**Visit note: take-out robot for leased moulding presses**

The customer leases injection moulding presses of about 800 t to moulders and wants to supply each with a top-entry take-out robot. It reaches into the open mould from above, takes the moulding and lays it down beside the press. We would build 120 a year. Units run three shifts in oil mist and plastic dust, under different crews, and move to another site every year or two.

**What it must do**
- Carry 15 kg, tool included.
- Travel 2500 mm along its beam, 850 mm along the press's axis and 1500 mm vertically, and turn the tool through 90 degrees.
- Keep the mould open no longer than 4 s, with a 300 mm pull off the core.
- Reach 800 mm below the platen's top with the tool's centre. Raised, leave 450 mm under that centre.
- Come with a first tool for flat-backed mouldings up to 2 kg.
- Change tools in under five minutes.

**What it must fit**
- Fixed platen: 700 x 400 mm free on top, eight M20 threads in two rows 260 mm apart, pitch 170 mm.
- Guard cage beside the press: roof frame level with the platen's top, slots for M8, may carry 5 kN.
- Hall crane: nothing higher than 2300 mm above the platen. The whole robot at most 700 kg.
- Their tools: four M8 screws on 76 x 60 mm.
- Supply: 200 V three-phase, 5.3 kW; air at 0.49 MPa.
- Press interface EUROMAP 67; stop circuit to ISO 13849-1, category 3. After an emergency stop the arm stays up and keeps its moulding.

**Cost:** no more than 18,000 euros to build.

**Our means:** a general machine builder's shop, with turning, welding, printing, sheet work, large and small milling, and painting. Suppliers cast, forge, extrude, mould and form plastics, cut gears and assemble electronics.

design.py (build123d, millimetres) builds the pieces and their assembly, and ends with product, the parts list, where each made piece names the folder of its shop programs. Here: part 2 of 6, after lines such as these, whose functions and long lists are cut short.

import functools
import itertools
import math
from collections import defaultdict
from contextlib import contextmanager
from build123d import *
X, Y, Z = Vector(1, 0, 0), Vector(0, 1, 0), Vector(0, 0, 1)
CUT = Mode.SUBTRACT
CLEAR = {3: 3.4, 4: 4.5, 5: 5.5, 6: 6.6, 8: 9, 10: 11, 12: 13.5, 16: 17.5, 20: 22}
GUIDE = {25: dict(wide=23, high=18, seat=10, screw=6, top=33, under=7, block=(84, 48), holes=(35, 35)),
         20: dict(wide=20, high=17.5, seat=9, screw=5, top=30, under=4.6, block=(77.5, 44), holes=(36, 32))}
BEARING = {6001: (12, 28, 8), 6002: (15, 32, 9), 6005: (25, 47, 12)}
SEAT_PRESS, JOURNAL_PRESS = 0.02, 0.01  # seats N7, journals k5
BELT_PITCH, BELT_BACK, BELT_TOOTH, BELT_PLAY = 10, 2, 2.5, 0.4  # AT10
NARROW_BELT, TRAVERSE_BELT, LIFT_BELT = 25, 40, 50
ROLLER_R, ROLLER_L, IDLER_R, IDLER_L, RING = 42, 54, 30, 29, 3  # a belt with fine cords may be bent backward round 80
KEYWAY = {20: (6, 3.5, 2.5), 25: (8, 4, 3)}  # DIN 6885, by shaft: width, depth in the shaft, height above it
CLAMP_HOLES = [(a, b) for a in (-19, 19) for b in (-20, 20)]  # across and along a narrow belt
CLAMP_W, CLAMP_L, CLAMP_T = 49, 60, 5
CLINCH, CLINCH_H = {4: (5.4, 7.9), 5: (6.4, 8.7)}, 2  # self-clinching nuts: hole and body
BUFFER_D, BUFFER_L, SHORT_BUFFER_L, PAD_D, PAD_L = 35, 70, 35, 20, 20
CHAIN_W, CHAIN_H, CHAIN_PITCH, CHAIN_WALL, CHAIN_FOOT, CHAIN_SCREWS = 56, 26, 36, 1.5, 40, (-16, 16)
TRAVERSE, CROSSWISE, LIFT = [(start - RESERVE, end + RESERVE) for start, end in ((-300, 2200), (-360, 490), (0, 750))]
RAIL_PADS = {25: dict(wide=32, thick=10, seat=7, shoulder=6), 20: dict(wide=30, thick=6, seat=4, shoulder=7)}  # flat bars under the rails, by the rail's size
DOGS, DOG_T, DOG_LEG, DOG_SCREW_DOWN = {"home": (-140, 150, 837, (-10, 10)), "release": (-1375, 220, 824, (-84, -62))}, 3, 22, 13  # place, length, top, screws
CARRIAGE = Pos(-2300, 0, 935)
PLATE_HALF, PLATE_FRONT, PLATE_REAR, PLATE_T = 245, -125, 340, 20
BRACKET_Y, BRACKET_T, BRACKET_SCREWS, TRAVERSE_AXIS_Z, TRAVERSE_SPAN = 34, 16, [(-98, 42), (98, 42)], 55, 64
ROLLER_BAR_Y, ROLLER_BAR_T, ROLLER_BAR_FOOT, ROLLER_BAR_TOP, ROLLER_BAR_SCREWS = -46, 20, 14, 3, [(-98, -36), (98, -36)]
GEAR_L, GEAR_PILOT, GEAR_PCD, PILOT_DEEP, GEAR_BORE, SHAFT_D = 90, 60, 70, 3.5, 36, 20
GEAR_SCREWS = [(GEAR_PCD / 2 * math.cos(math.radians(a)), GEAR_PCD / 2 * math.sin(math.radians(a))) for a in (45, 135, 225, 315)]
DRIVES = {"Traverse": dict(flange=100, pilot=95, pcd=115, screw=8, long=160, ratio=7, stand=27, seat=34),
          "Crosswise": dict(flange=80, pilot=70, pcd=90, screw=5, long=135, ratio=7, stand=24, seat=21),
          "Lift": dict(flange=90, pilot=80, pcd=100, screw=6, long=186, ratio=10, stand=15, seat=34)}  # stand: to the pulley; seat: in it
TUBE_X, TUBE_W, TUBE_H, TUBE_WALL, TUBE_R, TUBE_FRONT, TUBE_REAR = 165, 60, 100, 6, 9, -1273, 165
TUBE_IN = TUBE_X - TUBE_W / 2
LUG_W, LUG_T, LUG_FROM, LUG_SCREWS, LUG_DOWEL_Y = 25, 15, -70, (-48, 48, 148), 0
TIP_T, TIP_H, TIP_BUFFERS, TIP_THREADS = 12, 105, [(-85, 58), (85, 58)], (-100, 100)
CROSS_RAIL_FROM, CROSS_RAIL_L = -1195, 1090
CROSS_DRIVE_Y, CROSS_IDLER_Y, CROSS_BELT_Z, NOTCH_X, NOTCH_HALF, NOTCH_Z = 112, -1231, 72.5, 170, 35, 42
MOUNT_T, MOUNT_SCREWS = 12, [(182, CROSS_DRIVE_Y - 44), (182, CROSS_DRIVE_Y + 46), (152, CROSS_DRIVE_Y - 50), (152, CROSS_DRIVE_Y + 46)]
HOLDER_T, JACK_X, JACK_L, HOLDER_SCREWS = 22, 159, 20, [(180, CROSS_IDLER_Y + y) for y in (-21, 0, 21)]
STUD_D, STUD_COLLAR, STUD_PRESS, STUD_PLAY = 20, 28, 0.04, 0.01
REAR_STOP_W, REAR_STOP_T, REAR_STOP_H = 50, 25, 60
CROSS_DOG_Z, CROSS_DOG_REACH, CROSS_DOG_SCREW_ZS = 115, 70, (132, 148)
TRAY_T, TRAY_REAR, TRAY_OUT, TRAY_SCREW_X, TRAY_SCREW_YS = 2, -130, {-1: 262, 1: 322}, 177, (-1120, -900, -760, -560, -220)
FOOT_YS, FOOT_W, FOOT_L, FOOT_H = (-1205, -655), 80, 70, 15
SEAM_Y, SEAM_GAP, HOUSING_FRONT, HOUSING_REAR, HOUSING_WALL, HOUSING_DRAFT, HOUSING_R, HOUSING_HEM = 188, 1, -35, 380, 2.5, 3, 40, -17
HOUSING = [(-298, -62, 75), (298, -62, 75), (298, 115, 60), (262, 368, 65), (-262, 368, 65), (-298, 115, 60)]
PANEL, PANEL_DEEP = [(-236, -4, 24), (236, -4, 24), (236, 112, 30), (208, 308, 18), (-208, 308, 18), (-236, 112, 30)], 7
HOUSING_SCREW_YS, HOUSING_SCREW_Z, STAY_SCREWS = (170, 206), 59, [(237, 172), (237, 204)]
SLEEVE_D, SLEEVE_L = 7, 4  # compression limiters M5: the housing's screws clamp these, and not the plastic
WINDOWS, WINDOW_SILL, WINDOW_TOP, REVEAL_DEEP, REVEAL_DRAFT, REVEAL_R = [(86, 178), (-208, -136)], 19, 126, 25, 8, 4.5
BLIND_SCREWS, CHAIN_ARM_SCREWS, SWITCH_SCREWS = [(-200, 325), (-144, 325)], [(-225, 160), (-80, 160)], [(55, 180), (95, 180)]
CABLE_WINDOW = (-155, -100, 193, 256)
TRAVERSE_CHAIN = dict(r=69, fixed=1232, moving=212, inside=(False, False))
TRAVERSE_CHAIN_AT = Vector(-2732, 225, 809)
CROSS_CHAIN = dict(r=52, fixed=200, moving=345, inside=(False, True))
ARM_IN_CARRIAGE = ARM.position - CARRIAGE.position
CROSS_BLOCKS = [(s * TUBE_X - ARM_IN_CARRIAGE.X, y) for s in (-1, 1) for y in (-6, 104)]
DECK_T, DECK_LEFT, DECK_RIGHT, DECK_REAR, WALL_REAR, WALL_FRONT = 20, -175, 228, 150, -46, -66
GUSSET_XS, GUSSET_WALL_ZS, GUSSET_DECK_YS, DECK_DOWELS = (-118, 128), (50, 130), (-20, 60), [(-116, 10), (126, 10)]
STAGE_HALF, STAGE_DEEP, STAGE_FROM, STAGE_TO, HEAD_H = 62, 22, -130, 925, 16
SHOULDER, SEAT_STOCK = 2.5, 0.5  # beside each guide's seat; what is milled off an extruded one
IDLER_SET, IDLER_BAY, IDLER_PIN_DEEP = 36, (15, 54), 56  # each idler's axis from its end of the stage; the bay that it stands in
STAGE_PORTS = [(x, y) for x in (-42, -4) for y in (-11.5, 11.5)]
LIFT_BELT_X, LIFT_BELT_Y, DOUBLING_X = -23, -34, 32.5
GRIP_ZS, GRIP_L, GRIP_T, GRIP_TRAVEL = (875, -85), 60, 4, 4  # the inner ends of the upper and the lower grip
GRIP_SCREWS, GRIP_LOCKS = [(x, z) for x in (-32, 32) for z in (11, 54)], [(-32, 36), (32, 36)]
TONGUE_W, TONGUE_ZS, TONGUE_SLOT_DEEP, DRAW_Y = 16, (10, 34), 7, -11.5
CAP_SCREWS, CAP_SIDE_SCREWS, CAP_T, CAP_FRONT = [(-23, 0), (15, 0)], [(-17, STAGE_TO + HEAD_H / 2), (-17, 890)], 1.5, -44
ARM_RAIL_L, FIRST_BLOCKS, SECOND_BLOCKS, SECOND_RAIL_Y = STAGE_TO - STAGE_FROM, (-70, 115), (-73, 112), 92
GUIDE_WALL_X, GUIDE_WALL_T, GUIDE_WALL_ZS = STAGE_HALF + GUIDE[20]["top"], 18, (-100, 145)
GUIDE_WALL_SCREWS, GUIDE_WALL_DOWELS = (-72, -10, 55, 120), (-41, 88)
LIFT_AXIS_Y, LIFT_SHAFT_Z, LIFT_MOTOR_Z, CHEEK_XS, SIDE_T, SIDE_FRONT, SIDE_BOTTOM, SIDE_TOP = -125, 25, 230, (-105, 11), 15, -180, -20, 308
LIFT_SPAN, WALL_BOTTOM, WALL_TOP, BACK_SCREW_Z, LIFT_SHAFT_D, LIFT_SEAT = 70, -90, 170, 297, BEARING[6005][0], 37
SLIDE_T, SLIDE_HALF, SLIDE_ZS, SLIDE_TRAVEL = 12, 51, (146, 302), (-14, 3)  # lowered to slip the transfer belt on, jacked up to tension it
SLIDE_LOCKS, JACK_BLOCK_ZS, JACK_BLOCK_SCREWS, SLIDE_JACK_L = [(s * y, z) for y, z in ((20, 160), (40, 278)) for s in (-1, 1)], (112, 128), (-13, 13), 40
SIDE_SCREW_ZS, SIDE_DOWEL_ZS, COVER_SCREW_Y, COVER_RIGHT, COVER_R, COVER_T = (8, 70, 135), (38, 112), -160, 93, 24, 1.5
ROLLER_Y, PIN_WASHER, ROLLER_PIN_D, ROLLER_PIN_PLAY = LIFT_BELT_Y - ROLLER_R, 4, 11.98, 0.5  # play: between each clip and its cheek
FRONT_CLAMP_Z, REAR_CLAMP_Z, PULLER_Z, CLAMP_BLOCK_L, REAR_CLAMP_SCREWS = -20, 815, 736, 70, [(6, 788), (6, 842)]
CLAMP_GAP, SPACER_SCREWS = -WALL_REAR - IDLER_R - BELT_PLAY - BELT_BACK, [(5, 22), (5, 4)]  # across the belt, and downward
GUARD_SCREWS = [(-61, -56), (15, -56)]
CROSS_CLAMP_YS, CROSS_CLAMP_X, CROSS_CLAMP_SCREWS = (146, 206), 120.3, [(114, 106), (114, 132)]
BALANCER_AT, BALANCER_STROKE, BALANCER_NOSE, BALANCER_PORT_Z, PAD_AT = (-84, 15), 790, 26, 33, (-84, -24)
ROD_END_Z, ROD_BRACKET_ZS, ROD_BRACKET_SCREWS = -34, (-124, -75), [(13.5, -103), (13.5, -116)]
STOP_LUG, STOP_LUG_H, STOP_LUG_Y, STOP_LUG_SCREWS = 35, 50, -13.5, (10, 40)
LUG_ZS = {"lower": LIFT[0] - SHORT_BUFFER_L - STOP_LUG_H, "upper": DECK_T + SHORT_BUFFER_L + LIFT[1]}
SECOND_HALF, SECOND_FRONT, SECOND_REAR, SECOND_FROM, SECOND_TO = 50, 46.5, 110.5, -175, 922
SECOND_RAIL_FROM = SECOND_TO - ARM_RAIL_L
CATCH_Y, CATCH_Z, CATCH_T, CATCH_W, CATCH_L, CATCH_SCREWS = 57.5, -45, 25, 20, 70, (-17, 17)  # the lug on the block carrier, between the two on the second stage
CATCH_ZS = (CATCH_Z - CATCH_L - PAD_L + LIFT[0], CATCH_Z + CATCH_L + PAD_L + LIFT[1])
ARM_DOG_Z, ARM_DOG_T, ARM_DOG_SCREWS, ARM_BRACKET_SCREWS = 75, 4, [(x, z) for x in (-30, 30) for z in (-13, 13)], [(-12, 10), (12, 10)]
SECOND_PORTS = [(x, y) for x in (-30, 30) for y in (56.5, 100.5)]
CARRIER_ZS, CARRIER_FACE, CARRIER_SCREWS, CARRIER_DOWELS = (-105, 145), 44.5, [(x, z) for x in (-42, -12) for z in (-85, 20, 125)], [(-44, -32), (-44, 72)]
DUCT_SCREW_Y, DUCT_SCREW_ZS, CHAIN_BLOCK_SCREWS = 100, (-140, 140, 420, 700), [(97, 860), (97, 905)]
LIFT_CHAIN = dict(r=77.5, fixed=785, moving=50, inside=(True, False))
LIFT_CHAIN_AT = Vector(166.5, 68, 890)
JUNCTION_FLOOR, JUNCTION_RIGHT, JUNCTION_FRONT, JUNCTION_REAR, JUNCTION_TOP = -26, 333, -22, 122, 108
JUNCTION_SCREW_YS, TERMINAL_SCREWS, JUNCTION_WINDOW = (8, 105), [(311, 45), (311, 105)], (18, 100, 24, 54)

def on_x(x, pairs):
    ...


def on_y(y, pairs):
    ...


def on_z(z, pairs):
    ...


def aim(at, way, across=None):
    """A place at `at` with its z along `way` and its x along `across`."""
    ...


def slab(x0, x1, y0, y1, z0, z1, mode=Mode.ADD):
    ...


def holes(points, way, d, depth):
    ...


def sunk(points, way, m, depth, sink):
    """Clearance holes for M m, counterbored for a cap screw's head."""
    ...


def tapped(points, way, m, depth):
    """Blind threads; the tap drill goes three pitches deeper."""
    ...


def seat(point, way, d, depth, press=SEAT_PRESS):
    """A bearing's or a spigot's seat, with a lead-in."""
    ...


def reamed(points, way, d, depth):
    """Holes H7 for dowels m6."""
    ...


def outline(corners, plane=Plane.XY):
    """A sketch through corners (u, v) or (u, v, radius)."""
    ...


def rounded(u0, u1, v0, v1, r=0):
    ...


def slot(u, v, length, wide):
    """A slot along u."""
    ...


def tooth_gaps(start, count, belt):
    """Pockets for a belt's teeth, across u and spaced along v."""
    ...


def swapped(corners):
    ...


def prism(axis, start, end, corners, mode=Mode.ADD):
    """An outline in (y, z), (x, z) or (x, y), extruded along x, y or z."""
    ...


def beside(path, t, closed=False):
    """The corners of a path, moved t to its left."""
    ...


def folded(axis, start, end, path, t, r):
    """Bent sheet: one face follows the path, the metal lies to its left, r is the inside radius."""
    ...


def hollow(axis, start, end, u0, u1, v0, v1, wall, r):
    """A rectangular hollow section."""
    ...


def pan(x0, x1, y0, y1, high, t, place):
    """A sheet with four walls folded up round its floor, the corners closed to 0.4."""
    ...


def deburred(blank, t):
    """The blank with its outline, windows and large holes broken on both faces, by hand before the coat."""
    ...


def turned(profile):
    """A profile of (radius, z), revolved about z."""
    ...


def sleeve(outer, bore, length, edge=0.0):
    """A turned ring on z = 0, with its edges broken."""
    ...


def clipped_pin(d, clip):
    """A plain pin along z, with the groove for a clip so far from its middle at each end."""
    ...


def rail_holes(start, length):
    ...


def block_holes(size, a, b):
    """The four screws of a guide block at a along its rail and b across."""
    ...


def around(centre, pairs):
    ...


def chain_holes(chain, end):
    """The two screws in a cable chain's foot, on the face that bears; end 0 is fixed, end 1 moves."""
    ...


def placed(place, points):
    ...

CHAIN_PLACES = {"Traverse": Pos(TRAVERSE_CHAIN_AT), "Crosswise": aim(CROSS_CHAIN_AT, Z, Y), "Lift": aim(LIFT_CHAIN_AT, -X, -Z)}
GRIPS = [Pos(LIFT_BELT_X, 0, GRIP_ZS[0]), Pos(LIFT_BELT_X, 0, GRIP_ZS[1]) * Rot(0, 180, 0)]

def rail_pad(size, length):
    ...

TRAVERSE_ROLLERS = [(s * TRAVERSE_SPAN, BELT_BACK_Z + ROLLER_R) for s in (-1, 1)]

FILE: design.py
def make_drive_bracket():
    with BuildPart() as part:
        half = [(80, -44, 8), (80, 0, 5.5), (108, 0, 0), (108, 40, 8), (45, 108, 8)]
        prism("y", BRACKET_Y, BRACKET_Y + BRACKET_T, half + [(-x, z, r) for x, z, r in half[::-1]])
        seat((0, BRACKET_Y + BRACKET_T, TRAVERSE_AXIS_Z), -Y, GEAR_PILOT, PILOT_DEEP, 0)
        holes([(0, BRACKET_Y, TRAVERSE_AXIS_Z)], Y, GEAR_BORE, BRACKET_T)
        sunk(on_y(BRACKET_Y, around((0, TRAVERSE_AXIS_Z), GEAR_SCREWS)), Y, 6, BRACKET_T, 7)
        holes(on_y(BRACKET_Y, TRAVERSE_ROLLERS), Y, 10, BRACKET_T)
        tapped(on_z(0, BRACKET_SCREWS), Z, 8, 18)
    return part.part


def make_roller_bar():
    half = [(80, -24, 8), (80, 0, 5.5), (108, 0, 0), (108, ROLLER_BAR_FOOT, 3), (86, ROLLER_BAR_FOOT, 3), (78, ROLLER_BAR_TOP, 8)]
    with BuildPart() as part:  # carries the front ends of the rollers' pins
        prism("y", ROLLER_BAR_Y, ROLLER_BAR_Y + ROLLER_BAR_T, half + [(-x, z, r) for x, z, r in half[::-1]])
        holes(on_y(ROLLER_BAR_Y, TRAVERSE_ROLLERS), Y, 12, ROLLER_BAR_T)
        holes(on_z(0, ROLLER_BAR_SCREWS), Z, CLEAR[8], ROLLER_BAR_FOOT)
    return part.part


def pulley_notch(y, low):
    return rounded(y - NOTCH_HALF, y + NOTCH_HALF, low, TUBE_H + 7, 4.5)


def crosswise_tube(side):
    x = side * TUBE_X
    with BuildPart() as part:
        hollow("y", TUBE_FRONT, TUBE_REAR, x - TUBE_W / 2, x + TUBE_W / 2, 0, TUBE_H, TUBE_WALL, TUBE_R)
        holes(on_z(TUBE_H, [(x, y) for y in rail_holes(CROSS_RAIL_FROM, CROSS_RAIL_L)]), -Z, 5, TUBE_WALL)
        holes([(side * TRAY_SCREW_X, y, 0) for y in TRAY_SCREW_YS], Z, 5, TUBE_WALL)
        if side > 0:  # the belt returns inside this tube; its pulleys stand in two notches
            holes(on_z(TUBE_H, MOUNT_SCREWS + HOLDER_SCREWS), -Z, 6, TUBE_WALL)
            for y in (CROSS_DRIVE_Y, CROSS_IDLER_Y):
                prism("x", TUBE_IN, NOTCH_X, pulley_notch(y, NOTCH_Z), CUT)
    return part.part


def make_outer_tube():
    return crosswise_tube(-1)


def make_belt_tube():
    return crosswise_tube(1)


def make_crosswise_pad():
    return rail_pad(20, CROSS_RAIL_L)


def make_tube_lug():
    with BuildPart() as part:
        slab(-LUG_W / 2, LUG_W / 2, LUG_FROM, TUBE_REAR, 0, LUG_T)
        holes([(0, y, LUG_T) for y in LUG_SCREWS], -Z, CLEAR[8], LUG_T)
        reamed([(0, LUG_DOWEL_Y, LUG_T)], -Z, 8, LUG_T)
    return part.part


def make_tip_plate():
    half = TUBE_X + TUBE_W / 2
    with BuildPart() as part:
        prism("y", TUBE_FRONT - TIP_T, TUBE_FRONT, rounded(-half, half, 0, TIP_H, 2))
        holes(on_y(TUBE_FRONT, TIP_BUFFERS), -Y, 8, TIP_T)
        tapped([(x, TUBE_FRONT - TIP_T / 2, 0) for x in TIP_THREADS], Z, 6, 12)  # for a transport brace
    return part.part


TRAY_CHAIN_HOLES = [(p.X, p.Y) for p in placed(CHAIN_PLACES["Crosswise"], chain_holes(CROSS_CHAIN, 0))]


def tray_blank(side):
    path = [(side * (TUBE_IN + 2), -TRAY_T), (side * TRAY_OUT[side], -TRAY_T), (side * TRAY_OUT[side], 20)]
    with BuildPart() as part:
        folded("y", TUBE_FRONT - TIP_T, TRAY_REAR, path[::side], TRAY_T, 6)
        holes([(side * TRAY_SCREW_X, y, 0) for y in TRAY_SCREW_YS], -Z, CLEAR[5], TRAY_T)
        for y, more in zip(FOOT_YS, (20, 1)):  # round the feet
            slab(0, side * (TUBE_X + FOOT_W / 2 + 1), y - FOOT_L - more, y + 1, -TRAY_T, 0, CUT)
        holes(on_z(0, [(side * x, y) for x in (212, 232) for y in (-735, -715)]), -Z, CLEAR[4], TRAY_T)  # spare places for a chain's foot
        if side > 0:
            holes(on_z(0, [(x, y + more) for x, y in TRAY_CHAIN_HOLES for more in (0, 24, 48)]), -Z, CLEAR[5], TRAY_T)  # the chain's foot, and ties that hold its lines
    return part.part


def make_narrow_tray():
    return deburred(tray_blank(-1), TRAY_T)


def make_wide_tray():
    return deburred(tray_blank(1), TRAY_T)


def make_transport_foot():
    with BuildPart() as part:
        prism("x", -FOOT_W / 2, FOOT_W / 2, [(0, 0), (0, -FOOT_H), (FOOT_H - FOOT_L, -FOOT_H), (-FOOT_L, 0)])
    return part.part


def make_motor_mount():
    with BuildPart() as part:
        prism("z", TUBE_H, TUBE_H + MOUNT_T, rounded(TUBE_IN - 42, TUBE_X + TUBE_W / 2, CROSS_DRIVE_Y - 58, CROSS_DRIVE_Y + 54, 5))
        seat((TUBE_IN, CROSS_DRIVE_Y, TUBE_H + MOUNT_T), -Z, GEAR_PILOT, PILOT_DEEP, 0)
        holes([(TUBE_IN, CROSS_DRIVE_Y, TUBE_H)], Z, GEAR_BORE, MOUNT_T)
        sunk(on_z(TUBE_H, around((TUBE_IN, CROSS_DRIVE_Y), GEAR_SCREWS)), Z, 6, MOUNT_T, 6.5)
        holes(on_z(TUBE_H, MOUNT_SCREWS), Z, CLEAR[6], MOUNT_T)
    return part.part


def make_idler_holder():
    with BuildPart() as part:
        prism("z", TUBE_H, TUBE_H + HOLDER_T, [(TUBE_IN - 18, CROSS_IDLER_Y - 20, 10), (154, CROSS_IDLER_Y - 33, 5), (192, CROSS_IDLER_Y - 33, 3), (192, CROSS_IDLER_Y + 33, 3), (154, CROSS_IDLER_Y + 33, 5), (TUBE_IN - 18, CROSS_IDLER_Y + 20, 10)])
        seat((TUBE_IN, CROSS_IDLER_Y, TUBE_H), Z, STUD_D, HOLDER_T, 0)
        holes([(JACK_X, CROSS_IDLER_Y + 33, TUBE_H + HOLDER_T / 2)], -Y, 6, 24)  # a set screw jacks it off the rail's end
        holes([(JACK_X, CROSS_IDLER_Y + 33, TUBE_H + HOLDER_T / 2)], -Y, 5, 66)
        for x, y in HOLDER_SCREWS:  # slots that tension the belt
            prism("z", TUBE_H, TUBE_H + HOLDER_T, swapped(slot(y, x, 15, 7)), CUT)
    return part.part


STUD_NECK = TUBE_H - CROSS_BELT_Z - IDLER_L / 2


def make_idler_stud():
    """Its collar bears on z = 0, under the holder. The belt's 2.2 kN bend it with 100 N/mm2 at the bearing."""
    spigot, journal, end = (STUD_D + STUD_PRESS) / 2, (BEARING[6002][0] - STUD_PLAY) / 2, STUD_NECK + IDLER_L + RING - 0.5
    with BuildPart() as part:
        turned([(0, 1 - HOLDER_T), (spigot - 0.5, 1 - HOLDER_T), (spigot, 1.5 - HOLDER_T), (spigot, 0), (STUD_COLLAR / 2, 0), (STUD_COLLAR / 2, STUD_NECK - 2), (STUD_D / 2, STUD_NECK - 2), (STUD_D / 2, STUD_NECK),
                (journal, STUD_NECK), (journal, end - 0.5), (journal - 0.5, end), (0, end)])
        tapped([(0, 0, end)], -Z, 6, 14)
    return part.part


REAR_STOP_SIDE, REAR_STOP_FACE = TUBE_X + REAR_STOP_W / 2, ARM_IN_CARRIAGE.Y - CROSSWISE[0] + DECK_REAR + SHORT_BUFFER_L
CROSS_DOG_SCREWS = [(REAR_STOP_FACE + REAR_STOP_T / 2, z) for z in CROSS_DOG_SCREW_ZS]


def make_crosswise_dog():
    side, front = REAR_STOP_SIDE, REAR_STOP_FACE - CROSS_DOG_REACH
    with BuildPart() as part:  # on the side of the rear stop
        folded("y", front, REAR_STOP_FACE + REAR_STOP_T, [(side, TUBE_H + REAR_STOP_H), (side, CROSS_DOG_Z), (side + 18, CROSS_DOG_Z)], 2, 2)
        slab(side, side + 4.5, front, REAR_STOP_FACE, CROSS_DOG_Z, TUBE_H + REAR_STOP_H, CUT)
        holes(on_x(side, CROSS_DOG_SCREWS), X, CLEAR[4], 2)
    return part.part


def make_rear_stop():
    with BuildPart() as part:  # the front housing comes off behind it
        slab(REAR_STOP_SIDE - REAR_STOP_W, REAR_STOP_SIDE, REAR_STOP_FACE, REAR_STOP_FACE + REAR_STOP_T, TUBE_H, TUBE_H + REAR_STOP_H)
        tapped(on_x(REAR_STOP_SIDE, CROSS_DOG_SCREWS), -X, 4, 10)
    return part.part


def window(k, more=0.0):
    return rounded(WINDOWS[k][0] - more, WINDOWS[k][1] + more, WINDOW_SILL - more, WINDOW_TOP + more, 6.5 + more)


def housing_body(face, inset):
    """The form of one half of the housing, from the seam to its face; inset gives the room inside it."""
    way = math.copysign(1, face - SEAM_Y)
    deep, seam = abs(face - SEAM_Y) - inset, Plane.XZ.offset(-SEAM_Y)
    rim = [(x, z, c[2] - inset) for (x, z, _), c in zip(beside(HOUSING, inset, True), HOUSING)]
    lean = deep * math.tan(math.radians(HOUSING_DRAFT))
    crown = [(x, z, c[2] - lean) for (x, z, _), c in zip(beside(rim, lean, True), rim)]
    grown = lambda by: [(x, z, c[2] + by) for (x, z, _), c in zip(beside(PANEL, -by, True), PANEL)]
    at = lambda d: seam.offset(-way * d)
    with BuildPart() as part:
        loft([outline(rim, seam), outline(crown, at(deep))], ruled=True)
        fillet(part.faces().sort_by(Axis.Y)[-1 if way > 0 else 0].edges(), HOUSING_R - inset)
        loft([outline(grown(inset * 0.24 - 2 * PANEL_DEEP), at(deep - PANEL_DEEP)), outline(grown(inset * 0.24 + 1), at(deep + 0.5))], ruled=True, mode=CUT)
        for k in range(len(WINDOWS) * (way > 0)):  # each window lies in a reveal
            flare = (REVEAL_DEEP + 1) * math.tan(math.radians(REVEAL_DRAFT))
            loft([outline(window(k, 2 + inset), at(deep - REVEAL_DEEP)), outline(window(k, 2 + inset + flare), at(deep + 1))], ruled=True, mode=CUT)
        if way > 0:
            panel = part.faces().filter_by(Plane.XZ).sort_by(Axis.Y)[-2]
            fillet([edge for mouth in panel.inner_wires() for edge in mouth.edges()], REVEAL_R - inset)
    return part.part


def housing_openings(face):
    """What is routed out of the formed half, as outlines in x and z."""
    if face > SEAM_Y:
        return [window(k) for k in range(len(WINDOWS))]
    right = [(PLATE_HALF + 3, -60), (PLATE_HALF + 3, 44, 6.5), (202, 44, 4), (202, 106, 6.5), (90, 106, 6.5), (90, 28, 4), (70, 28, 6.5), (70, ROLLER_BAR_TOP, 4)]  # the tongue between them rests on the roller bar
    left = [(-70, ROLLER_BAR_TOP, 4), (-70, 28, 6.5), (-129, 28, 4), (-129, 126, 6.5), (-226, 126, 6.5), (-226, 44, 4), (-PLATE_HALF - 3, 44, 6.5), (-PLATE_HALF - 3, -60)]
    return [right + left]


def housing(face, y):
    with BuildPart() as part:
        add(housing_body(face, 0))
        add(housing_body(face, HOUSING_WALL), mode=CUT)
        slab(-400, 400, -100, 500, -100, HOUSING_HEM, CUT)
        for corners in housing_openings(face):
            prism("y", face + math.copysign(1, face - SEAM_Y), face - math.copysign(60, face - SEAM_Y), corners, CUT)
        slab(-400, 400, SEAM_Y - SEAM_GAP / 2, SEAM_Y + SEAM_GAP / 2, -100, 500, CUT)
        holes([(-400, y, HOUSING_SCREW_Z)], X, SLEEVE_D, 800)
    return part.part


def make_front_housing():
    return housing(HOUSING_FRONT, HOUSING_SCREW_YS[0])


def make_rear_housing():
    return housing(HOUSING_REAR, HOUSING_SCREW_YS[1])


STAY_X = 293.5


def make_housing_stay():
    with BuildPart() as part:
        folded("y", SEAM_Y - 28, SEAM_Y + 28, [(228, 0), (STAY_X, 0), (STAY_X, HOUSING_SCREW_Z + 12)], 3, 8)
        holes(on_z(0, STAY_SCREWS), Z, CLEAR[5], 3)
        holes(on_x(STAY_X, [(y, HOUSING_SCREW_Z) for y in HOUSING_SCREW_YS]), -X, CLINCH[5][0], 3)
    return part.part


def make_window_blind():
    x0, x1 = WINDOWS[1]
    with BuildPart() as part:  # the rear housing rests on its lip
        folded("x", x0 - 3, x1 + 3, [(312, 0), (347, 0), (347, WINDOW_TOP - 2), (359, WINDOW_TOP - 2)], 2, 2)
        for x in (x0 - 3, x1 - 8):
            slab(x, x + 11, 335, 365, WINDOW_TOP - 10, WINDOW_TOP, CUT)
        holes(on_z(0, BLIND_SCREWS), Z, CLEAR[5], 2)
    return part.part


CHAIN_ARM_Z = TRAVERSE_CHAIN_AT.Z + TRAVERSE_CHAIN["r"] + CHAIN_H / 2 - CARRIAGE.position.Z
ARM_CHAIN_HOLES = [(p.X, p.Y) for p in placed(CARRIAGE.inverse() * CHAIN_PLACES["Traverse"], chain_holes(TRAVERSE_CHAIN, 1))]


def make_chain_arm():
    with BuildPart() as part:
        folded("x", -240, 10, [(148, -PLATE_T - 2.5), (178, -PLATE_T - 2.5), (178, CHAIN_ARM_Z), (265, CHAIN_ARM_Z), (265, CHAIN_ARM_Z - 44)], 2.5, 2.5)
        holes(on_z(-PLATE_T, CHAIN_ARM_SCREWS), -Z, CLEAR[5], 2.5)
        holes(on_z(CHAIN_ARM_Z, ARM_CHAIN_HOLES), Z, CLEAR[5], 2.5)
        prism("z", CHAIN_ARM_Z, CHAIN_ARM_Z + 2.5, rounded(CABLE_WINDOW[0] - 20, CABLE_WINDOW[1], 194, 253, 6), CUT)
        for x in (-15, -64):  # for ties
            prism("y", 265, 267.5, slot(x, CHAIN_ARM_Z - 32, 18, 8), CUT)
        holes([(x, 265, CHAIN_ARM_Z - 10) for x in (-5, -107)], Y, CLEAR[6], 2.5)
    return part.part


SWITCH_HOLES = (14, 26)  # from the sensing face
# The zone switch, thrown by the magnet as it passes, stays on over the whole release side; the home switch reads only the home dog
TRAVERSE_SWITCHES = {piece: aim((x, 148, DOGS["home"][2] + 3 - CARRIAGE.position.Z), -Y, Z) for piece, x in (("Zone switch", 62), ("Proximity switch", 88))}


def make_switch_bracket():
    with BuildPart() as part:
        folded("x", 45, 105, [(198, -PLATE_T), (148, -PLATE_T), (148, -92)], 4, 4)
        holes(on_z(-PLATE_T, SWITCH_SCREWS), -Z, CLEAR[5], 4)
        holes([p for switch in TRAVERSE_SWITCHES.values() for p in placed(switch, [(a, 0, 0) for a in SWITCH_HOLES])], Y, 3, 4)
    return part.part


# ---- Crosswise carriage and lift drive
ARM_SWITCHES = [aim((0, SECOND_REAR + ARM_DOG_T + 3.5, ARM_DOG_Z - 5), Z, Y), aim((215, DECK_REAR, -10), Y, Z)]  # arm up; crosswise home
LIFT_ROLLER_ZS = [LIFT_SHAFT_Z + s * LIFT_SPAN for s in (-1, 1)]
SPACER_SCREWS_AT = [(DOUBLING_X + a, FRONT_CLAMP_Z - b) for a, b in SPACER_SCREWS]
CROSS_CLAMP_Z = CROSS_BELT_Z - ARM_IN_CARRIAGE.Z
BLOCK_SEAT = TUBE_H + RAIL_PADS[20]["seat"] + GUIDE[20]["top"] - ARM_IN_CARRIAGE.Z
BLOCK_TRACKS = [rounded(x - GUIDE[20]["block"][1] / 2 - more, x + GUIDE[20]["block"][1] / 2 + 2, WALL_REAR - 20, DECK_REAR + 20, 9) for (x, _), more in zip(CROSS_BLOCKS[::2], (12, 0))]  # the right pair lies against a shoulder
DECK_BUFFER = Vector(TUBE_X - ARM_IN_CARRIAGE.X, DECK_REAR, (BLOCK_SEAT + DECK_T) / 2)
WALL_DOWELS = {6: [(x + SIDE_T / 2, z) for x in CHEEK_XS for z in SIDE_DOWEL_ZS], 8: DECK_DOWELS + [(GUIDE_WALL_X + GUIDE_WALL_T / 2, z) for z in GUIDE_WALL_DOWELS]}


def make_deck():
    opening = [(-67, WALL_REAR), (-67, 33, 3), (-96, 33, 4.5), (-96, 120, 4.5), (104, 120, 4.5), (104, 30, 3), (112, 30, 4.5), (112, WALL_REAR)]
    with BuildPart() as part:
        prism("z", 0, DECK_T, [(DECK_LEFT, WALL_REAR, 3), *opening, (DECK_RIGHT, WALL_REAR, 3), (DECK_RIGHT, DECK_REAR, 3), (DECK_LEFT, DECK_REAR, 3)])
        sunk(on_z(DECK_T, [p for x, y in CROSS_BLOCKS for p in swapped(block_holes(20, y, x))]), -Z, 5, DECK_T, 6)
        holes(on_z(DECK_T, [(x, y) for x in GUSSET_XS for y in GUSSET_DECK_YS] + CROSS_CLAMP_SCREWS), -Z, CLEAR[6], DECK_T)
        for track in BLOCK_TRACKS:
            prism("z", 0, BLOCK_SEAT, track, CUT)
        holes(on_z(DECK_T, [BALANCER_AT]), -Z, BALANCER_NOSE + 0.5, DECK_T)
        holes(on_z(DECK_T, [PAD_AT]), -Z, 8, DECK_T)
        reamed(on_y(WALL_REAR, DECK_DOWELS), Y, 8, 17)
        tapped([(DECK_RIGHT, y, DECK_T / 2) for y in JUNCTION_SCREW_YS], -X, 6, 12)
        tapped([DECK_BUFFER], -Y, 8, 12)
        tapped(on_y(DECK_REAR, ARM_BRACKET_SCREWS), -Y, 5, 10)
        tapped(placed(ARM_SWITCHES[1], [(a, 0, 0) for a in SWITCH_HOLES]), -Y, 3, 8)
    return part.part


def make_arm_switch_bracket():
    top = ARM_SWITCHES[0].position
    with BuildPart() as part:
        folded("x", -20, 20, [(top.Y + 2, top.Z - 4), (DECK_REAR, top.Z - 4), (DECK_REAR, 2)], 4, 2)
        holes(on_y(DECK_REAR, ARM_BRACKET_SCREWS), Y, CLEAR[5], 4)
        holes(placed(ARM_SWITCHES[0], [(a, 0, 0) for a in SWITCH_HOLES]), -Z, 3, 4)
    return part.part


def make_front_wall():
    (left, right), top, thick = [LIFT_BELT_X + s * (ROLLER_L / 2 + RING) for s in (-1, 1)], LIFT_ROLLER_ZS[1] + ROLLER_R + 3, WALL_REAR - WALL_FRONT
    arch = [(left, WALL_BOTTOM), (left, top, 4.5), (right, top, 4.5), (right, WALL_BOTTOM)]
    with BuildPart() as part:
        prism("y", WALL_FRONT, WALL_REAR, [(-126, WALL_TOP, 3), (-126, -8, 3), (-108, -8, 4.5), (-108, WALL_BOTTOM, 8), *arch, (112, WALL_BOTTOM, 8), (112, 0, 4.5), (140, 0, 3), (140, WALL_TOP, 3)])
        sunk(on_y(WALL_REAR, [(x + SIDE_T / 2, z) for x in CHEEK_XS for z in SIDE_SCREW_ZS]), -Y, 6, thick, 7)
        holes(on_y(WALL_FRONT, [(x, z) for x in GUSSET_XS for z in GUSSET_WALL_ZS]), Y, CLEAR[6], thick)
        sunk(on_y(WALL_FRONT, [(GUIDE_WALL_X + GUIDE_WALL_T / 2, z) for z in GUIDE_WALL_SCREWS]), Y, 8, thick, 9)
        sunk(on_y(WALL_FRONT, SPACER_SCREWS_AT), Y, 6, thick, 7)
        reamed(on_y(WALL_REAR, WALL_DOWELS[6]), -Y, 6, thick)
        reamed(on_y(WALL_FRONT, WALL_DOWELS[8]), Y, 8, thick)
        tapped(on_z(WALL_BOTTOM, GUARD_SCREWS), Z, 5, 10)
    return part.part


def make_gusset():
    y, high = BALANCER_AT[1], BALANCER_PORT_Z + 16
    arch = [(y - 16, DECK_T), (y - 16, high, 10), (y + 16, high, 10), (y + 16, DECK_T)]  # for the balancer's fitting and its spanner
    with BuildPart() as part:
        prism("x", -6, 6, [(WALL_REAR, DECK_T), *arch, (80, DECK_T), (80, 60, 10), (58, 150, 5), (WALL_REAR, 150)])
        tapped([(0, WALL_REAR, z) for z in GUSSET_WALL_ZS], Y, 6, 17)
        tapped([(0, y, DECK_T) for y in GUSSET_DECK_YS], Z, 6, 17)
    return part.part


GUIDE_WALL_SEAT = rounded(WALL_REAR - 20, GUIDE[20]["block"][1] / 2, GUIDE_WALL_ZS[0] - 20, GUIDE_WALL_ZS[1] + 20, 9)

def make_guide_wall():
    (low, high), middle = GUIDE_WALL_ZS, GUIDE_WALL_X + GUIDE_WALL_T / 2
    with BuildPart() as part:  # both blocks lie against its shoulder
        prism("x", GUIDE_WALL_X - SHOULDER, GUIDE_WALL_X + GUIDE_WALL_T, [(WALL_REAR, low), (28, low, 5), (28, high, 5), (WALL_REAR, high)])
        prism("x", GUIDE_WALL_X - SHOULDER, GUIDE_WALL_X, GUIDE_WALL_SEAT, CUT)
        sunk(on_x(GUIDE_WALL_X + GUIDE_WALL_T, [p for z in FIRST_BLOCKS for p in swapped(block_holes(20, z, 0))]), -X, 5, GUIDE_WALL_T, 8)
        tapped([(middle, WALL_REAR, z) for z in GUIDE_WALL_SCREWS], Y, 8, 16)
        reamed([(middle, WALL_REAR, z) for z in GUIDE_WALL_DOWELS], Y, 8, 17)
    return part.part


def drive_cheek(x, inner, way):
    """A side plate of the lift drive, with the seat of the pulley shaft's bearing in its inner face."""
    with BuildPart() as part:
        prism("x", x, x + SIDE_T, [(SIDE_FRONT, SIDE_BOTTOM), (-104, SIDE_BOTTOM, 10), (-92, -62, 8), (WALL_FRONT, -62), (WALL_FRONT, SIDE_TOP), (SIDE_FRONT, SIDE_TOP)])
        seat((inner, LIFT_AXIS_Y, LIFT_SHAFT_Z), way, *BEARING[6005][1:])
        holes([(inner, LIFT_AXIS_Y, LIFT_SHAFT_Z)], way, 41, SIDE_T)
        reamed([(x + SIDE_T / 2, WALL_FRONT, z) for z in SIDE_DOWEL_ZS], -Y, 6, 16)
        tapped([(x + SIDE_T / 2, WALL_FRONT, z) for z in SIDE_SCREW_ZS], -Y, 6, 14)
        tapped([(x + SIDE_T / 2, COVER_SCREW_Y, SIDE_TOP)], -Z, 4, 9)
        tapped([(x + SIDE_T / 2, WALL_FRONT, BACK_SCREW_Z)], -Y, 4, 9)
    return part.part


def make_motor_cheek():
    x = CHEEK_XS[0]
    with BuildPart() as part:
        add(drive_cheek(x, x + SIDE_T, -X))
        prism("x", x, x + SIDE_T, rounded(LIFT_AXIS_Y - 49, LIFT_AXIS_Y + 49, 148, LIFT_MOTOR_Z + 55, 7), CUT)
        holes(on_x(x, [(ROLLER_Y, z) for z in LIFT_ROLLER_ZS]), X, 12, SIDE_T)
    return part.part


SLIDE_X = CHEEK_XS[1] + SIDE_T
JACK_BLOCK_HOLES = [(LIFT_AXIS_Y + y, sum(JACK_BLOCK_ZS) / 2) for y in JACK_BLOCK_SCREWS]


def make_gear_cheek():
    x, travel = CHEEK_XS[1], SLIDE_TRAVEL[1] - SLIDE_TRAVEL[0]
    with BuildPart() as part:
        add(drive_cheek(x, x, X))
        prism("x", x, x + SIDE_T, swapped(slot(LIFT_MOTOR_Z + sum(SLIDE_TRAVEL) / 2, LIFT_AXIS_Y, 82 + travel, 82)), CUT)  # the gearbox passes through
        holes(on_x(x, around((LIFT_AXIS_Y, 0), SLIDE_LOCKS) + JACK_BLOCK_HOLES), X, 6, SIDE_T)
        reamed(on_x(x, [(ROLLER_Y, z) for z in LIFT_ROLLER_ZS]), X, 12, SIDE_T)
    return part.part


def make_gear_slide():
    with BuildPart() as part:  # carries the lift's gearbox; its four lock screws stand clear of the pulley and the belt
        prism("x", SLIDE_X, SLIDE_X + SLIDE_T, rounded(LIFT_AXIS_Y - SLIDE_HALF, LIFT_AXIS_Y + SLIDE_HALF, *SLIDE_ZS, 5))
        seat((SLIDE_X, LIFT_AXIS_Y, LIFT_MOTOR_Z), X, GEAR_PILOT, PILOT_DEEP, 0)
        holes([(SLIDE_X, LIFT_AXIS_Y, LIFT_MOTOR_Z)], X, GEAR_BORE, SLIDE_T)
        sunk(on_x(SLIDE_X + SLIDE_T, around((LIFT_AXIS_Y, LIFT_MOTOR_Z), GEAR_SCREWS)), -X, 6, SLIDE_T, 6.5)
        for y, z in around((LIFT_AXIS_Y, -sum(SLIDE_TRAVEL) / 2), SLIDE_LOCKS):
            prism("x", SLIDE_X, SLIDE_X + SLIDE_T, swapped(slot(z, y, 7 + SLIDE_TRAVEL[1] - SLIDE_TRAVEL[0], 7)), CUT)
    return part.part


def make_jack_block():
    with BuildPart() as part:
        slab(SLIDE_X, SLIDE_X + SLIDE_T, LIFT_AXIS_Y - 20, LIFT_AXIS_Y + 20, *JACK_BLOCK_ZS)
        holes(on_x(SLIDE_X, JACK_BLOCK_HOLES), X, CLEAR[6], SLIDE_T)
        holes([(SLIDE_X + SLIDE_T / 2, LIFT_AXIS_Y, JACK_BLOCK_ZS[0])], Z, 6, JACK_BLOCK_ZS[1] - JACK_BLOCK_ZS[0])
    return part.part


LIFT_PULLEY_X, TRANSFER_X = LIFT_BELT_X - LIFT_BELT / 2 - 3, SLIDE_X + DRIVES["Lift"]["stand"]
LIFT_KEYS = {40: LIFT_BELT_X, 32: TRANSFER_X + 17.5}  # by length, the middle's place on the shaft
SHAFT_END, SHAFT_COLLAR, SHAFT_SPACER = TRANSFER_X + LIFT_SEAT - 0.5, 31, 6


def make_pulley_shaft():
    """At the drive's peak of 88 N m it is bent with 100 N/mm2 at the gear cheek, where it has no step and no keyway."""
    r, collar, start = LIFT_SHAFT_D / 2, CHEEK_XS[0] + SIDE_T, CHEEK_XS[0] + 3.5
    wide, deep, _ = KEYWAY[LIFT_SHAFT_D]
    with BuildPart() as part:
        turned([(0, start), (r - 1, start), (r + JOURNAL_PRESS / 2, start + 1), (r + JOURNAL_PRESS / 2, collar), (SHAFT_COLLAR / 2, collar), (SHAFT_COLLAR / 2, LIFT_PULLEY_X), (r, LIFT_PULLEY_X), (r, SHAFT_END - 0.5), (r - 0.5, SHAFT_END), (0, SHAFT_END)])
        tapped([(0, 0, SHAFT_END)], -Z, 6, 14)
        for length, z in LIFT_KEYS.items():
            prism("y", r - deep, r + 1, swapped(slot(z, 0, length, wide)), CUT)
    return part.part


def make_shaft_spacer():
    return sleeve(SHAFT_COLLAR, LIFT_SHAFT_D + 0.2, SHAFT_SPACER)


def make_drive_cover():
    front = SIDE_FRONT - COVER_T
    with BuildPart() as part:
        folded("z", SIDE_BOTTOM - COVER_T, SIDE_TOP + COVER_T, [(CHEEK_XS[0] + 3, front), (COVER_RIGHT, front), (COVER_RIGHT, WALL_FRONT - 3)], COVER_T, COVER_R)
    return part.part


def make_cover_end():
    with BuildPart() as part:
        prism("z", 0, COVER_T, [(CHEEK_XS[0] + 3, SIDE_FRONT), (COVER_RIGHT - COVER_T, SIDE_FRONT, COVER_R), (COVER_RIGHT - COVER_T, WALL_FRONT - 3), (CHEEK_XS[0] + 3, WALL_FRONT - 3)])
        holes(on_z(0, [(x + SIDE_T / 2, COVER_SCREW_Y) for x in CHEEK_XS]), Z, CLEAR[4], COVER_T)
    return part.part


def make_cover_floor():
    with BuildPart() as part:
        prism("z", 0, COVER_T, [(CHEEK_XS[0] + 3, SIDE_FRONT), (COVER_RIGHT - COVER_T, SIDE_FRONT, COVER_R), (COVER_RIGHT - COVER_T, WALL_FRONT - 3), (30, WALL_FRONT - 3), (30, -120, 3), (CHEEK_XS[0] + 3, -120)])
    return part.part


BACK_SCREWS = [(x + SIDE_T / 2, BACK_SCREW_Z) for x in CHEEK_XS]


def make_cover_back():
    with BuildPart() as part:
        prism("y", WALL_FRONT, WALL_FRONT + COVER_T, rounded(CHEEK_XS[0], COVER_RIGHT, WALL_TOP + 1, SIDE_TOP, 2))
        holes(on_y(WALL_FRONT, BACK_SCREWS), Y, CLEAR[4], COVER_T)
    return part.part


def make_roller_guard():
    with BuildPart() as part:
        folded("x", -68, 22, [(-123, SIDE_BOTTOM - 6), (-123, WALL_BOTTOM - 2), (WALL_REAR - 2, WALL_BOTTOM - 2)], 2, 4)
        slab(-70, -51, -130, WALL_FRONT - 2, WALL_BOTTOM - 2, 0, CUT)  # clears the buffer
        holes(on_z(WALL_BOTTOM, GUARD_SCREWS), -Z, CLEAR[5], 2)
    return part.part


ROLLER_PIN_X, ROLLER_CLIP_X = (CHEEK_XS[0] + SLIDE_X) / 2, (SLIDE_X - CHEEK_XS[0]) / 2 + ROLLER_PIN_PLAY


def make_roller_pin():
    return clipped_pin(ROLLER_PIN_D, ROLLER_CLIP_X)  # carries a lift roller, and bears in both cheeks with its full diameter


def make_pin_spacer():
    return sleeve(16.5, 12.2, LIFT_BELT_X - ROLLER_L / 2 - CHEEK_XS[0] - SIDE_T - 0.2)


def make_pin_washer():
    return sleeve(16.5, 12.2, PIN_WASHER)


CLAMP_SINK = 4.5


def make_clamp_spacer():
    with BuildPart() as part:
        slab(-CLAMP_W / 2, CLAMP_W / 2, -CLAMP_L / 2, CLAMP_L / 2, 0, CLAMP_GAP)
        sunk(on_z(0, CLAMP_HOLES), Z, 4, CLAMP_GAP, CLAMP_SINK)
        holes(on_z(0, SPACER_SCREWS), Z, 6, CLAMP_GAP)
    return part.part


HANGER_HOLES = [p for y in CROSS_CLAMP_YS for p in around((y, CROSS_CLAMP_Z), swapped(CLAMP_HOLES))]


def make_belt_hanger():
    rear = CROSS_CLAMP_YS[1] + CLAMP_L / 2
    with BuildPart() as part:  # takes both ends of the crosswise belt
        prism("x", CROSS_CLAMP_X - 12, CROSS_CLAMP_X, [(96, 0), (96, -25, 5), (114, -84, 3), (rear, -84, 3), (rear, -31, 3), (180, -31, 10), (146, 0)])
        holes(on_x(CROSS_CLAMP_X, HANGER_HOLES), -X, CLEAR[4], 12)
        tapped(on_z(0, CROSS_CLAMP_SCREWS), -Z, 6, 17)
    return part.part


JUNCTION_CHAIN_HOLES = placed(Pos(-ARM_IN_CARRIAGE) * CHAIN_PLACES["Crosswise"], chain_holes(CROSS_CHAIN, 1))
JUNCTION_LID_SCREWS = [(y, JUNCTION_FLOOR + 12) for y in (0, 100)]


def make_junction_base():
    lip, under = JUNCTION_RIGHT - COVER_T, JUNCTION_FLOOR - 3
    with BuildPart() as part:
        folded("y", JUNCTION_FRONT + 3, JUNCTION_REAR - 4, [(DECK_RIGHT, 98), (DECK_RIGHT, under), (lip, under), (lip, JUNCTION_FLOOR + 22)], 3, 3)
        holes([(DECK_RIGHT, y, DECK_T / 2) for y in JUNCTION_SCREW_YS], X, CLEAR[6], 3)
        holes(placed(CHAIN_PLACES["Lift"], chain_holes(LIFT_CHAIN, 0)), -X, CLEAR[5], 3)
        prism("x", DECK_RIGHT, DECK_RIGHT + 3, rounded(*JUNCTION_WINDOW, 8), CUT)
        holes(JUNCTION_CHAIN_HOLES, -Z, CLEAR[5], 3)
        holes(on_z(JUNCTION_FLOOR, TERMINAL_SCREWS), -Z, CLINCH[4][0], 3)
        holes(on_x(lip, JUNCTION_LID_SCREWS), -X, CLINCH[4][0], 3)
    return part.part


def make_junction_cover():
    left, low = 186, JUNCTION_FLOOR - 6
    with BuildPart() as part:
        add(pan(left - 15, JUNCTION_RIGHT, -JUNCTION_REAR, -JUNCTION_FRONT, JUNCTION_TOP - low, COVER_T, aim((0, 0, JUNCTION_TOP), -Z, X)))
        slab(0, left, -50, 150, low, JUNCTION_TOP, CUT)
        slab(0, DECK_RIGHT + 5, -50, 150, low, DECK_T + 2, CUT)
        slab(0, 320, -50, 0, low, JUNCTION_FLOOR + CHAIN_H + 4, CUT)
        prism("z", JUNCTION_TOP - COVER_T, JUNCTION_TOP, rounded(150, 262, LIFT_CHAIN_AT.Y - 32, LIFT_CHAIN_AT.Y + 32, 4), CUT)
        holes(on_x(JUNCTION_RIGHT, JUNCTION_LID_SCREWS), -X, CLEAR[4], COVER_T)
    return part.part


# ---- First stage
def mirrored(half):
    return half + [(c[0], -c[1], *c[2:]) for c in half[::-1]]


def first_section(stock=0):
    """Its right side has the rail's seat and shoulder, extruded with stock for milling."""
    rail = GUIDE[20]["wide"] / 2 - stock
    outside = [(-STAGE_HALF, -STAGE_DEEP, 2), (STAGE_HALF + stock, -STAGE_DEEP), (STAGE_HALF + stock, rail), (STAGE_HALF + SHOULDER, rail), (STAGE_HALF + SHOULDER, STAGE_DEEP, 1), (-STAGE_HALF, STAGE_DEEP, 2)]
    ribbed = [(-54, -5.5), (-36, -5.5), (-36, -16), (-12, -16), (-12, -7), (7, -7), (7, 7), (-18, 7), (-18, 16), (-36, 16), (-36, 5.5), (-54, 5.5)]
    return outside, [[(*c, 2) for c in ribbed], rounded(IDLER_BAY[0] + 0.5, IDLER_BAY[1] - 0.5, -16, 16, 2)]


IDLER_ZS = (STAGE_TO - IDLER_SET, STAGE_FROM + IDLER_SET)
IDLER_BAYS = [rounded(*IDLER_BAY, z - IDLER_SET - more, z + IDLER_SET + 20 - more, 6.5) for z, more in zip(IDLER_ZS, (0, 20))]
# The lower grip's tongue hooks on its slot's end and carries the arm; the upper one slides, drawn by a screw
TONGUE_SLOTS = [rounded(LIFT_BELT_X - TONGUE_W / 2, LIFT_BELT_X + TONGUE_W / 2, *ends, 4.5) for ends in ((GRIP_ZS[0] + TONGUE_ZS[0] - GRIP_TRAVEL, STAGE_TO + 10), (STAGE_FROM - 10, GRIP_ZS[1] - TONGUE_ZS[0]))]


def extruded(section, start, end):
    prism("z", start, end, section[0])
    for void in section[1]:
        prism("z", start, end, void, CUT)


def make_first_stage():
    with BuildPart() as part:
        extruded(first_section(), STAGE_FROM, STAGE_TO)
        for bay, way in zip(IDLER_BAYS, TONGUE_SLOTS):
            prism("y", -STAGE_DEEP, STAGE_DEEP, bay, CUT)
            prism("y", -STAGE_DEEP, TONGUE_SLOT_DEEP - STAGE_DEEP, way, CUT)
        reamed([(STAGE_HALF, 0, z) for z in IDLER_ZS], -X, 12, IDLER_PIN_DEEP)  # an idler's pin bears on both sides, and the rail shuts it in
        tapped(on_z(STAGE_TO, STAGE_PORTS), -Z, 6, 17)
        tapped(on_z(STAGE_FROM, STAGE_PORTS), Z, 6, 17)
        holes([(STAGE_HALF, 0, z) for z in rail_holes(STAGE_FROM, ARM_RAIL_L)], -X, 5, 8.5)
        holes(on_y(STAGE_DEEP, CARRIER_SCREWS), -Y, 6, STAGE_DEEP)  # these and the dowels' holes open into the hollow
        reamed(on_y(STAGE_DEEP, CARRIER_DOWELS), -Y, 8, STAGE_DEEP)
        tapped([p for grip in GRIPS for p in placed(grip, on_y(-STAGE_DEEP, GRIP_LOCKS))], Y, 5, 10)
        tapped([(-STAGE_HALF, STOP_LUG_Y, z + up) for z in LUG_ZS.values() for up in STOP_LUG_SCREWS], X, 8, 17)
        reamed([(-STAGE_HALF, STOP_LUG_Y, z + STOP_LUG_H / 2) for z in LUG_ZS.values()], X, 10, 20)
        tapped(on_x(-STAGE_HALF, ROD_BRACKET_SCREWS), X, 6, 11)
        tapped(on_x(-STAGE_HALF, CAP_SIDE_SCREWS[1:]), X, 4, 8)
    return part.part


DRAW_SINK = 8.5


def make_stage_head():
    with BuildPart() as part:  # closes an end of the stage
        slab(-STAGE_HALF, STAGE_HALF, -STAGE_DEEP, STAGE_DEEP, 0, HEAD_H)
        sunk(on_z(HEAD_H, STAGE_PORTS), -Z, 6, HEAD_H, 6.5)
        sunk([(LIFT_BELT_X, DRAW_Y, HEAD_H)], -Z, 8, HEAD_H, DRAW_SINK)
        tapped(on_z(HEAD_H, CAP_SCREWS), -Z, 4, 8)
        tapped([(-STAGE_HALF, y, z - STAGE_TO) for y, z in CAP_SIDE_SCREWS[:1]], X, 4, 8)
    return part.part


GRIP_HALF, GRIP_FACE = 38, LIFT_BELT_Y + BELT_BACK
GRIP_GAPS = tooth_gaps(0, GRIP_L // BELT_PITCH, LIFT_BELT)
GRIP_SLOTS = [swapped(slot(z, x, 6 + 2 * GRIP_TRAVEL, 6)) for x, z in GRIP_LOCKS]
TONGUE = rounded(0.2 - TONGUE_W / 2, TONGUE_W / 2 - 0.2, *TONGUE_ZS, 4.5)


def make_belt_grip():
    with BuildPart() as part:  # the plate's screws stay tight while the grip is moved
        slab(-GRIP_HALF, GRIP_HALF, LIFT_BELT_Y, -STAGE_DEEP, 0, GRIP_L)
        prism("y", -STAGE_DEEP, -4, TONGUE)
        slab(-LIFT_BELT / 2 - 0.1, LIFT_BELT / 2 + 0.1, LIFT_BELT_Y, GRIP_FACE, 0, GRIP_L, CUT)
        for gap in GRIP_GAPS:
            prism("y", LIFT_BELT_Y, GRIP_FACE + BELT_TOOTH + 0.1, gap, CUT)
        for corners in GRIP_SLOTS:
            prism("y", LIFT_BELT_Y, -STAGE_DEEP, corners, CUT)
        holes(on_y(LIFT_BELT_Y, GRIP_SCREWS), Y, 5, -STAGE_DEEP - LIFT_BELT_Y)
        holes([(0, DRAW_Y, TONGUE_ZS[0])], Z, 8, TONGUE_ZS[1] - TONGUE_ZS[0])
    return part.part


def make_grip_plate():
    with BuildPart() as part:
        prism("y", LIFT_BELT_Y - GRIP_T, LIFT_BELT_Y, rounded(-GRIP_HALF, GRIP_HALF, 5, GRIP_L, 2))
        holes(on_y(LIFT_BELT_Y, GRIP_SCREWS), -Y, CLEAR[5], GRIP_T)
        for corners in GRIP_SLOTS:
            prism("y", LIFT_BELT_Y - GRIP_T, LIFT_BELT_Y, corners, CUT)
    return part.part


def stage_cap(end, way, high):
    """A blue cap over one head of the first stage, open to the rear and toward the stage."""
    outer, left, right = end + way * (HEAD_H + CAP_T), STAGE_HALF + CAP_T, STAGE_HALF + CAP_T + 1
    rim = outer - way * high
    with BuildPart() as part:
        add(pan(-right, left, *sorted((outer, rim - way * 20)), STAGE_DEEP - 2 - CAP_FRONT, CAP_T, aim((0, CAP_FRONT, 0), Y, -X)))
        slab(-80, 80, -60, 60, rim, rim - way * 30, CUT)
        slab(right - CAP_T - 0.1, 80, -12, 60, rim, outer, CUT)
        slab(CAP_T + 0.1 - left, -80, -8, 60, rim, outer, CUT)
        holes(on_z(outer, CAP_SCREWS), Z * -way, CLEAR[4], CAP_T)
    return part.part


def make_top_cap():
    with BuildPart() as part:
        add(stage_cap(STAGE_TO, 1, 68))
        prism("y", CAP_FRONT, CAP_FRONT + CAP_T, rounded(LIFT_BELT_X - 32, LIFT_BELT_X + 32, 800, 900, 5), CUT)  # clears the upper roller
        holes(on_x(-STAGE_HALF, CAP_SIDE_SCREWS), -X, CLEAR[4], CAP_T)
    return part.part


def make_bottom_cap():
    return stage_cap(STAGE_FROM, -1, 52)


def make_stop_lug():
    with BuildPart() as part:  # a dowel takes the blow
        slab(-STAGE_HALF - STOP_LUG, -STAGE_HALF, -6 - STOP_LUG, -6, 0, STOP_LUG_H)
        holes([(-STAGE_HALF, STOP_LUG_Y, z) for z in STOP_LUG_SCREWS], -X, CLEAR[8], STOP_LUG)
        reamed([(-STAGE_HALF, STOP_LUG_Y, STOP_LUG_H / 2)], -X, 10, 20)
    return part.part


ROD_BRACKET_T, ROD_PITCH, ROD_THREAD = 36, 1.25, 17


def make_rod_bracket():
    with BuildPart() as part:
        slab(-STAGE_HALF - ROD_BRACKET_T, -STAGE_HALF, BALANCER_AT[1] - 15, BALANCER_AT[1] + 15, *ROD_BRACKET_ZS)
        holes(on_x(-STAGE_HALF, ROD_BRACKET_SCREWS), -X, CLEAR[6], ROD_BRACKET_T)
        holes(on_z(ROD_BRACKET_ZS[1], [BALANCER_AT]), -Z, 10, ROD_THREAD)  # M10 x 1.25
        holes(on_z(ROD_BRACKET_ZS[1], [BALANCER_AT]), -Z, 8.8, ROD_THREAD + 4)
    return part.part


CARRIER_X, CARRIER_T, CARRIER_EDGE = -SECOND_HALF - GUIDE[20]["top"], 12, SECOND_RAIL_Y + GUIDE[20]["block"][1] / 2
CATCHES = [aim((CARRIER_X, CATCH_Y, CATCH_Z), X, Z)] + [aim((-SECOND_HALF, CATCH_Y, z), -X, Z) for z in CATCH_ZS]


def carrier_section(stock=0):
    """With the blocks' seat and shoulder, extruded with stock for milling."""
    seat_from, back = CARRIER_EDGE - GUIDE[20]["block"][1], CARRIER_X - CARRIER_T
    raised = [(CARRIER_X, seat_from), (CARRIER_X + stock, seat_from)] if stock else []
    return [(-4, STAGE_DEEP, 1), (-4, CARRIER_FACE, 1), (CARRIER_X, CARRIER_FACE, 2.5), *raised, (CARRIER_X + stock, CARRIER_EDGE - stock), (CARRIER_X + SHOULDER, CARRIER_EDGE - stock),
            (CARRIER_X + SHOULDER, CARRIER_EDGE + 4, 1), (back, CARRIER_EDGE + 4, 1), (back, 35, 2), (-STAGE_HALF, 35, 2), (-STAGE_HALF, STAGE_DEEP, 1)], []


def make_block_carrier():
    with BuildPart() as part:
        extruded(carrier_section(), *CARRIER_ZS)
        sunk(on_y(CARRIER_FACE, CARRIER_SCREWS), -Y, 6, CARRIER_FACE - STAGE_DEEP, 7)
        reamed(on_y(CARRIER_FACE, CARRIER_DOWELS), -Y, 8, CARRIER_FACE - STAGE_DEEP)
        sunk(on_x(CARRIER_X - CARRIER_T, [p for z in SECOND_BLOCKS for p in swapped(block_holes(20, z, SECOND_RAIL_Y))]), X, 5, CARRIER_T, 6)
        holes([(CARRIER_X, CATCH_Y, CATCH_Z + z) for z in CATCH_SCREWS], -X, 6, CARRIER_T)
        reamed([CATCHES[0].position], -X, 8, CARRIER_T)
    return part.part


CATCH_PAD = GUIDE[20]["top"] / 2


def make_catch_lug():
    with BuildPart() as part:  # ends the second stage's travel, and catches it if the doubling belt parts
        slab(-CATCH_L / 2, CATCH_L / 2, -CATCH_W / 2, CATCH_W / 2, 0, CATCH_T)
        holes([(x, 0, 0) for x in CATCH_SCREWS], Z, CLEAR[6], CATCH_T)
        reamed([(0, 0, 0)], Z, 8, 14)
        for s in (-1, 1):
            tapped([(s * CATCH_L / 2, 0, CATCH_PAD)], X * -s, 6, 9)
    return part.part


# ---- Second stage
SECOND_MID = (SECOND_FRONT + SECOND_REAR) / 2


def second_section(stock=0):
    """Its left side has the rail's seat and shoulder, extruded with stock for milling."""
    rail, side = SECOND_RAIL_Y + GUIDE[20]["wide"] / 2 - stock, -SECOND_HALF - stock
    outside = [(side, SECOND_FRONT), (SECOND_HALF, SECOND_FRONT, 4), (SECOND_HALF, SECOND_REAR, 4), (-SECOND_HALF - SHOULDER, SECOND_REAR, 2), (-SECOND_HALF - SHOULDER, rail), (side, rail)]
    front = [(-42, -12), (-24, -12), (-24, -29), (24, -29), (24, -16), (36, -16), (36, -29), (43, -29)]
    rear = [(43, 29), (36, 29), (36, 16), (24, 16), (24, 29), (-24, 29), (-24, 16), (-36, 16), (-36, 29), (-42, 29)]
    return outside, [[(x, SECOND_MID + y, 1.5) for x, y in front + rear]]


def make_second_stage():
    with BuildPart() as part:
        extruded(second_section(), SECOND_FROM, SECOND_TO)
        tapped(on_z(SECOND_TO, SECOND_PORTS), -Z, 6, 12)
        tapped(on_z(SECOND_FROM, SECOND_PORTS), Z, 6, 20)
        holes([(-SECOND_HALF, SECOND_RAIL_Y, z) for z in rail_holes(SECOND_RAIL_FROM, ARM_RAIL_L)], X, 5, 8)
        tapped([(-SECOND_HALF, CATCH_Y, z + up) for z in CATCH_ZS for up in CATCH_SCREWS], X, 6, 12)
        reamed([place.position for place in CATCHES[1:]], X, 8, 14)
        holes([(SECOND_HALF, DUCT_SCREW_Y, z) for z in DUCT_SCREW_ZS], -X, 4, 7)
        holes(on_x(SECOND_HALF, CHAIN_BLOCK_SCREWS), -X, 6, 7)
        holes(on_y(SECOND_FRONT, REAR_CLAMP_SCREWS), Y, CLEAR[6], 3)
        holes(on_y(SECOND_REAR, REAR_CLAMP_SCREWS), -Y, 12, 3)  # for the key
        holes([(0, SECOND_REAR, 130)], -Y, 20, 3)
        tapped(on_y(SECOND_REAR, around((0, ARM_DOG_Z), ARM_DOG_SCREWS)), -Y, 4, 8)
    return part.part


def make_arm_dog():
    with BuildPart() as part:  # its switch is on only while the wrist is within 20 of the top
        prism("y", SECOND_REAR, SECOND_REAR + ARM_DOG_T, rounded(-37, 37, ARM_DOG_Z - 20, ARM_DOG_Z + 20, 2))
        holes(on_y(SECOND_REAR, around((0, ARM_DOG_Z), ARM_DOG_SCREWS)), Y, CLEAR[4], ARM_DOG_T)
    return part.part


def make_stage_lid():
    with BuildPart() as part:
        prism("z", SECOND_TO, SECOND_TO + 3, rounded(-SECOND_HALF - SHOULDER, SECOND_HALF, SECOND_FRONT, SECOND_REAR, 4))
        holes(on_z(SECOND_TO, SECOND_PORTS), Z, CLEAR[6], 3)
    return part.part


BELT_BED, BED_SINK = IDLER_R + BELT_BACK, 5.5
PULL_AT = (DOUBLING_X, (BELT_BED + SECOND_FRONT) / 2)
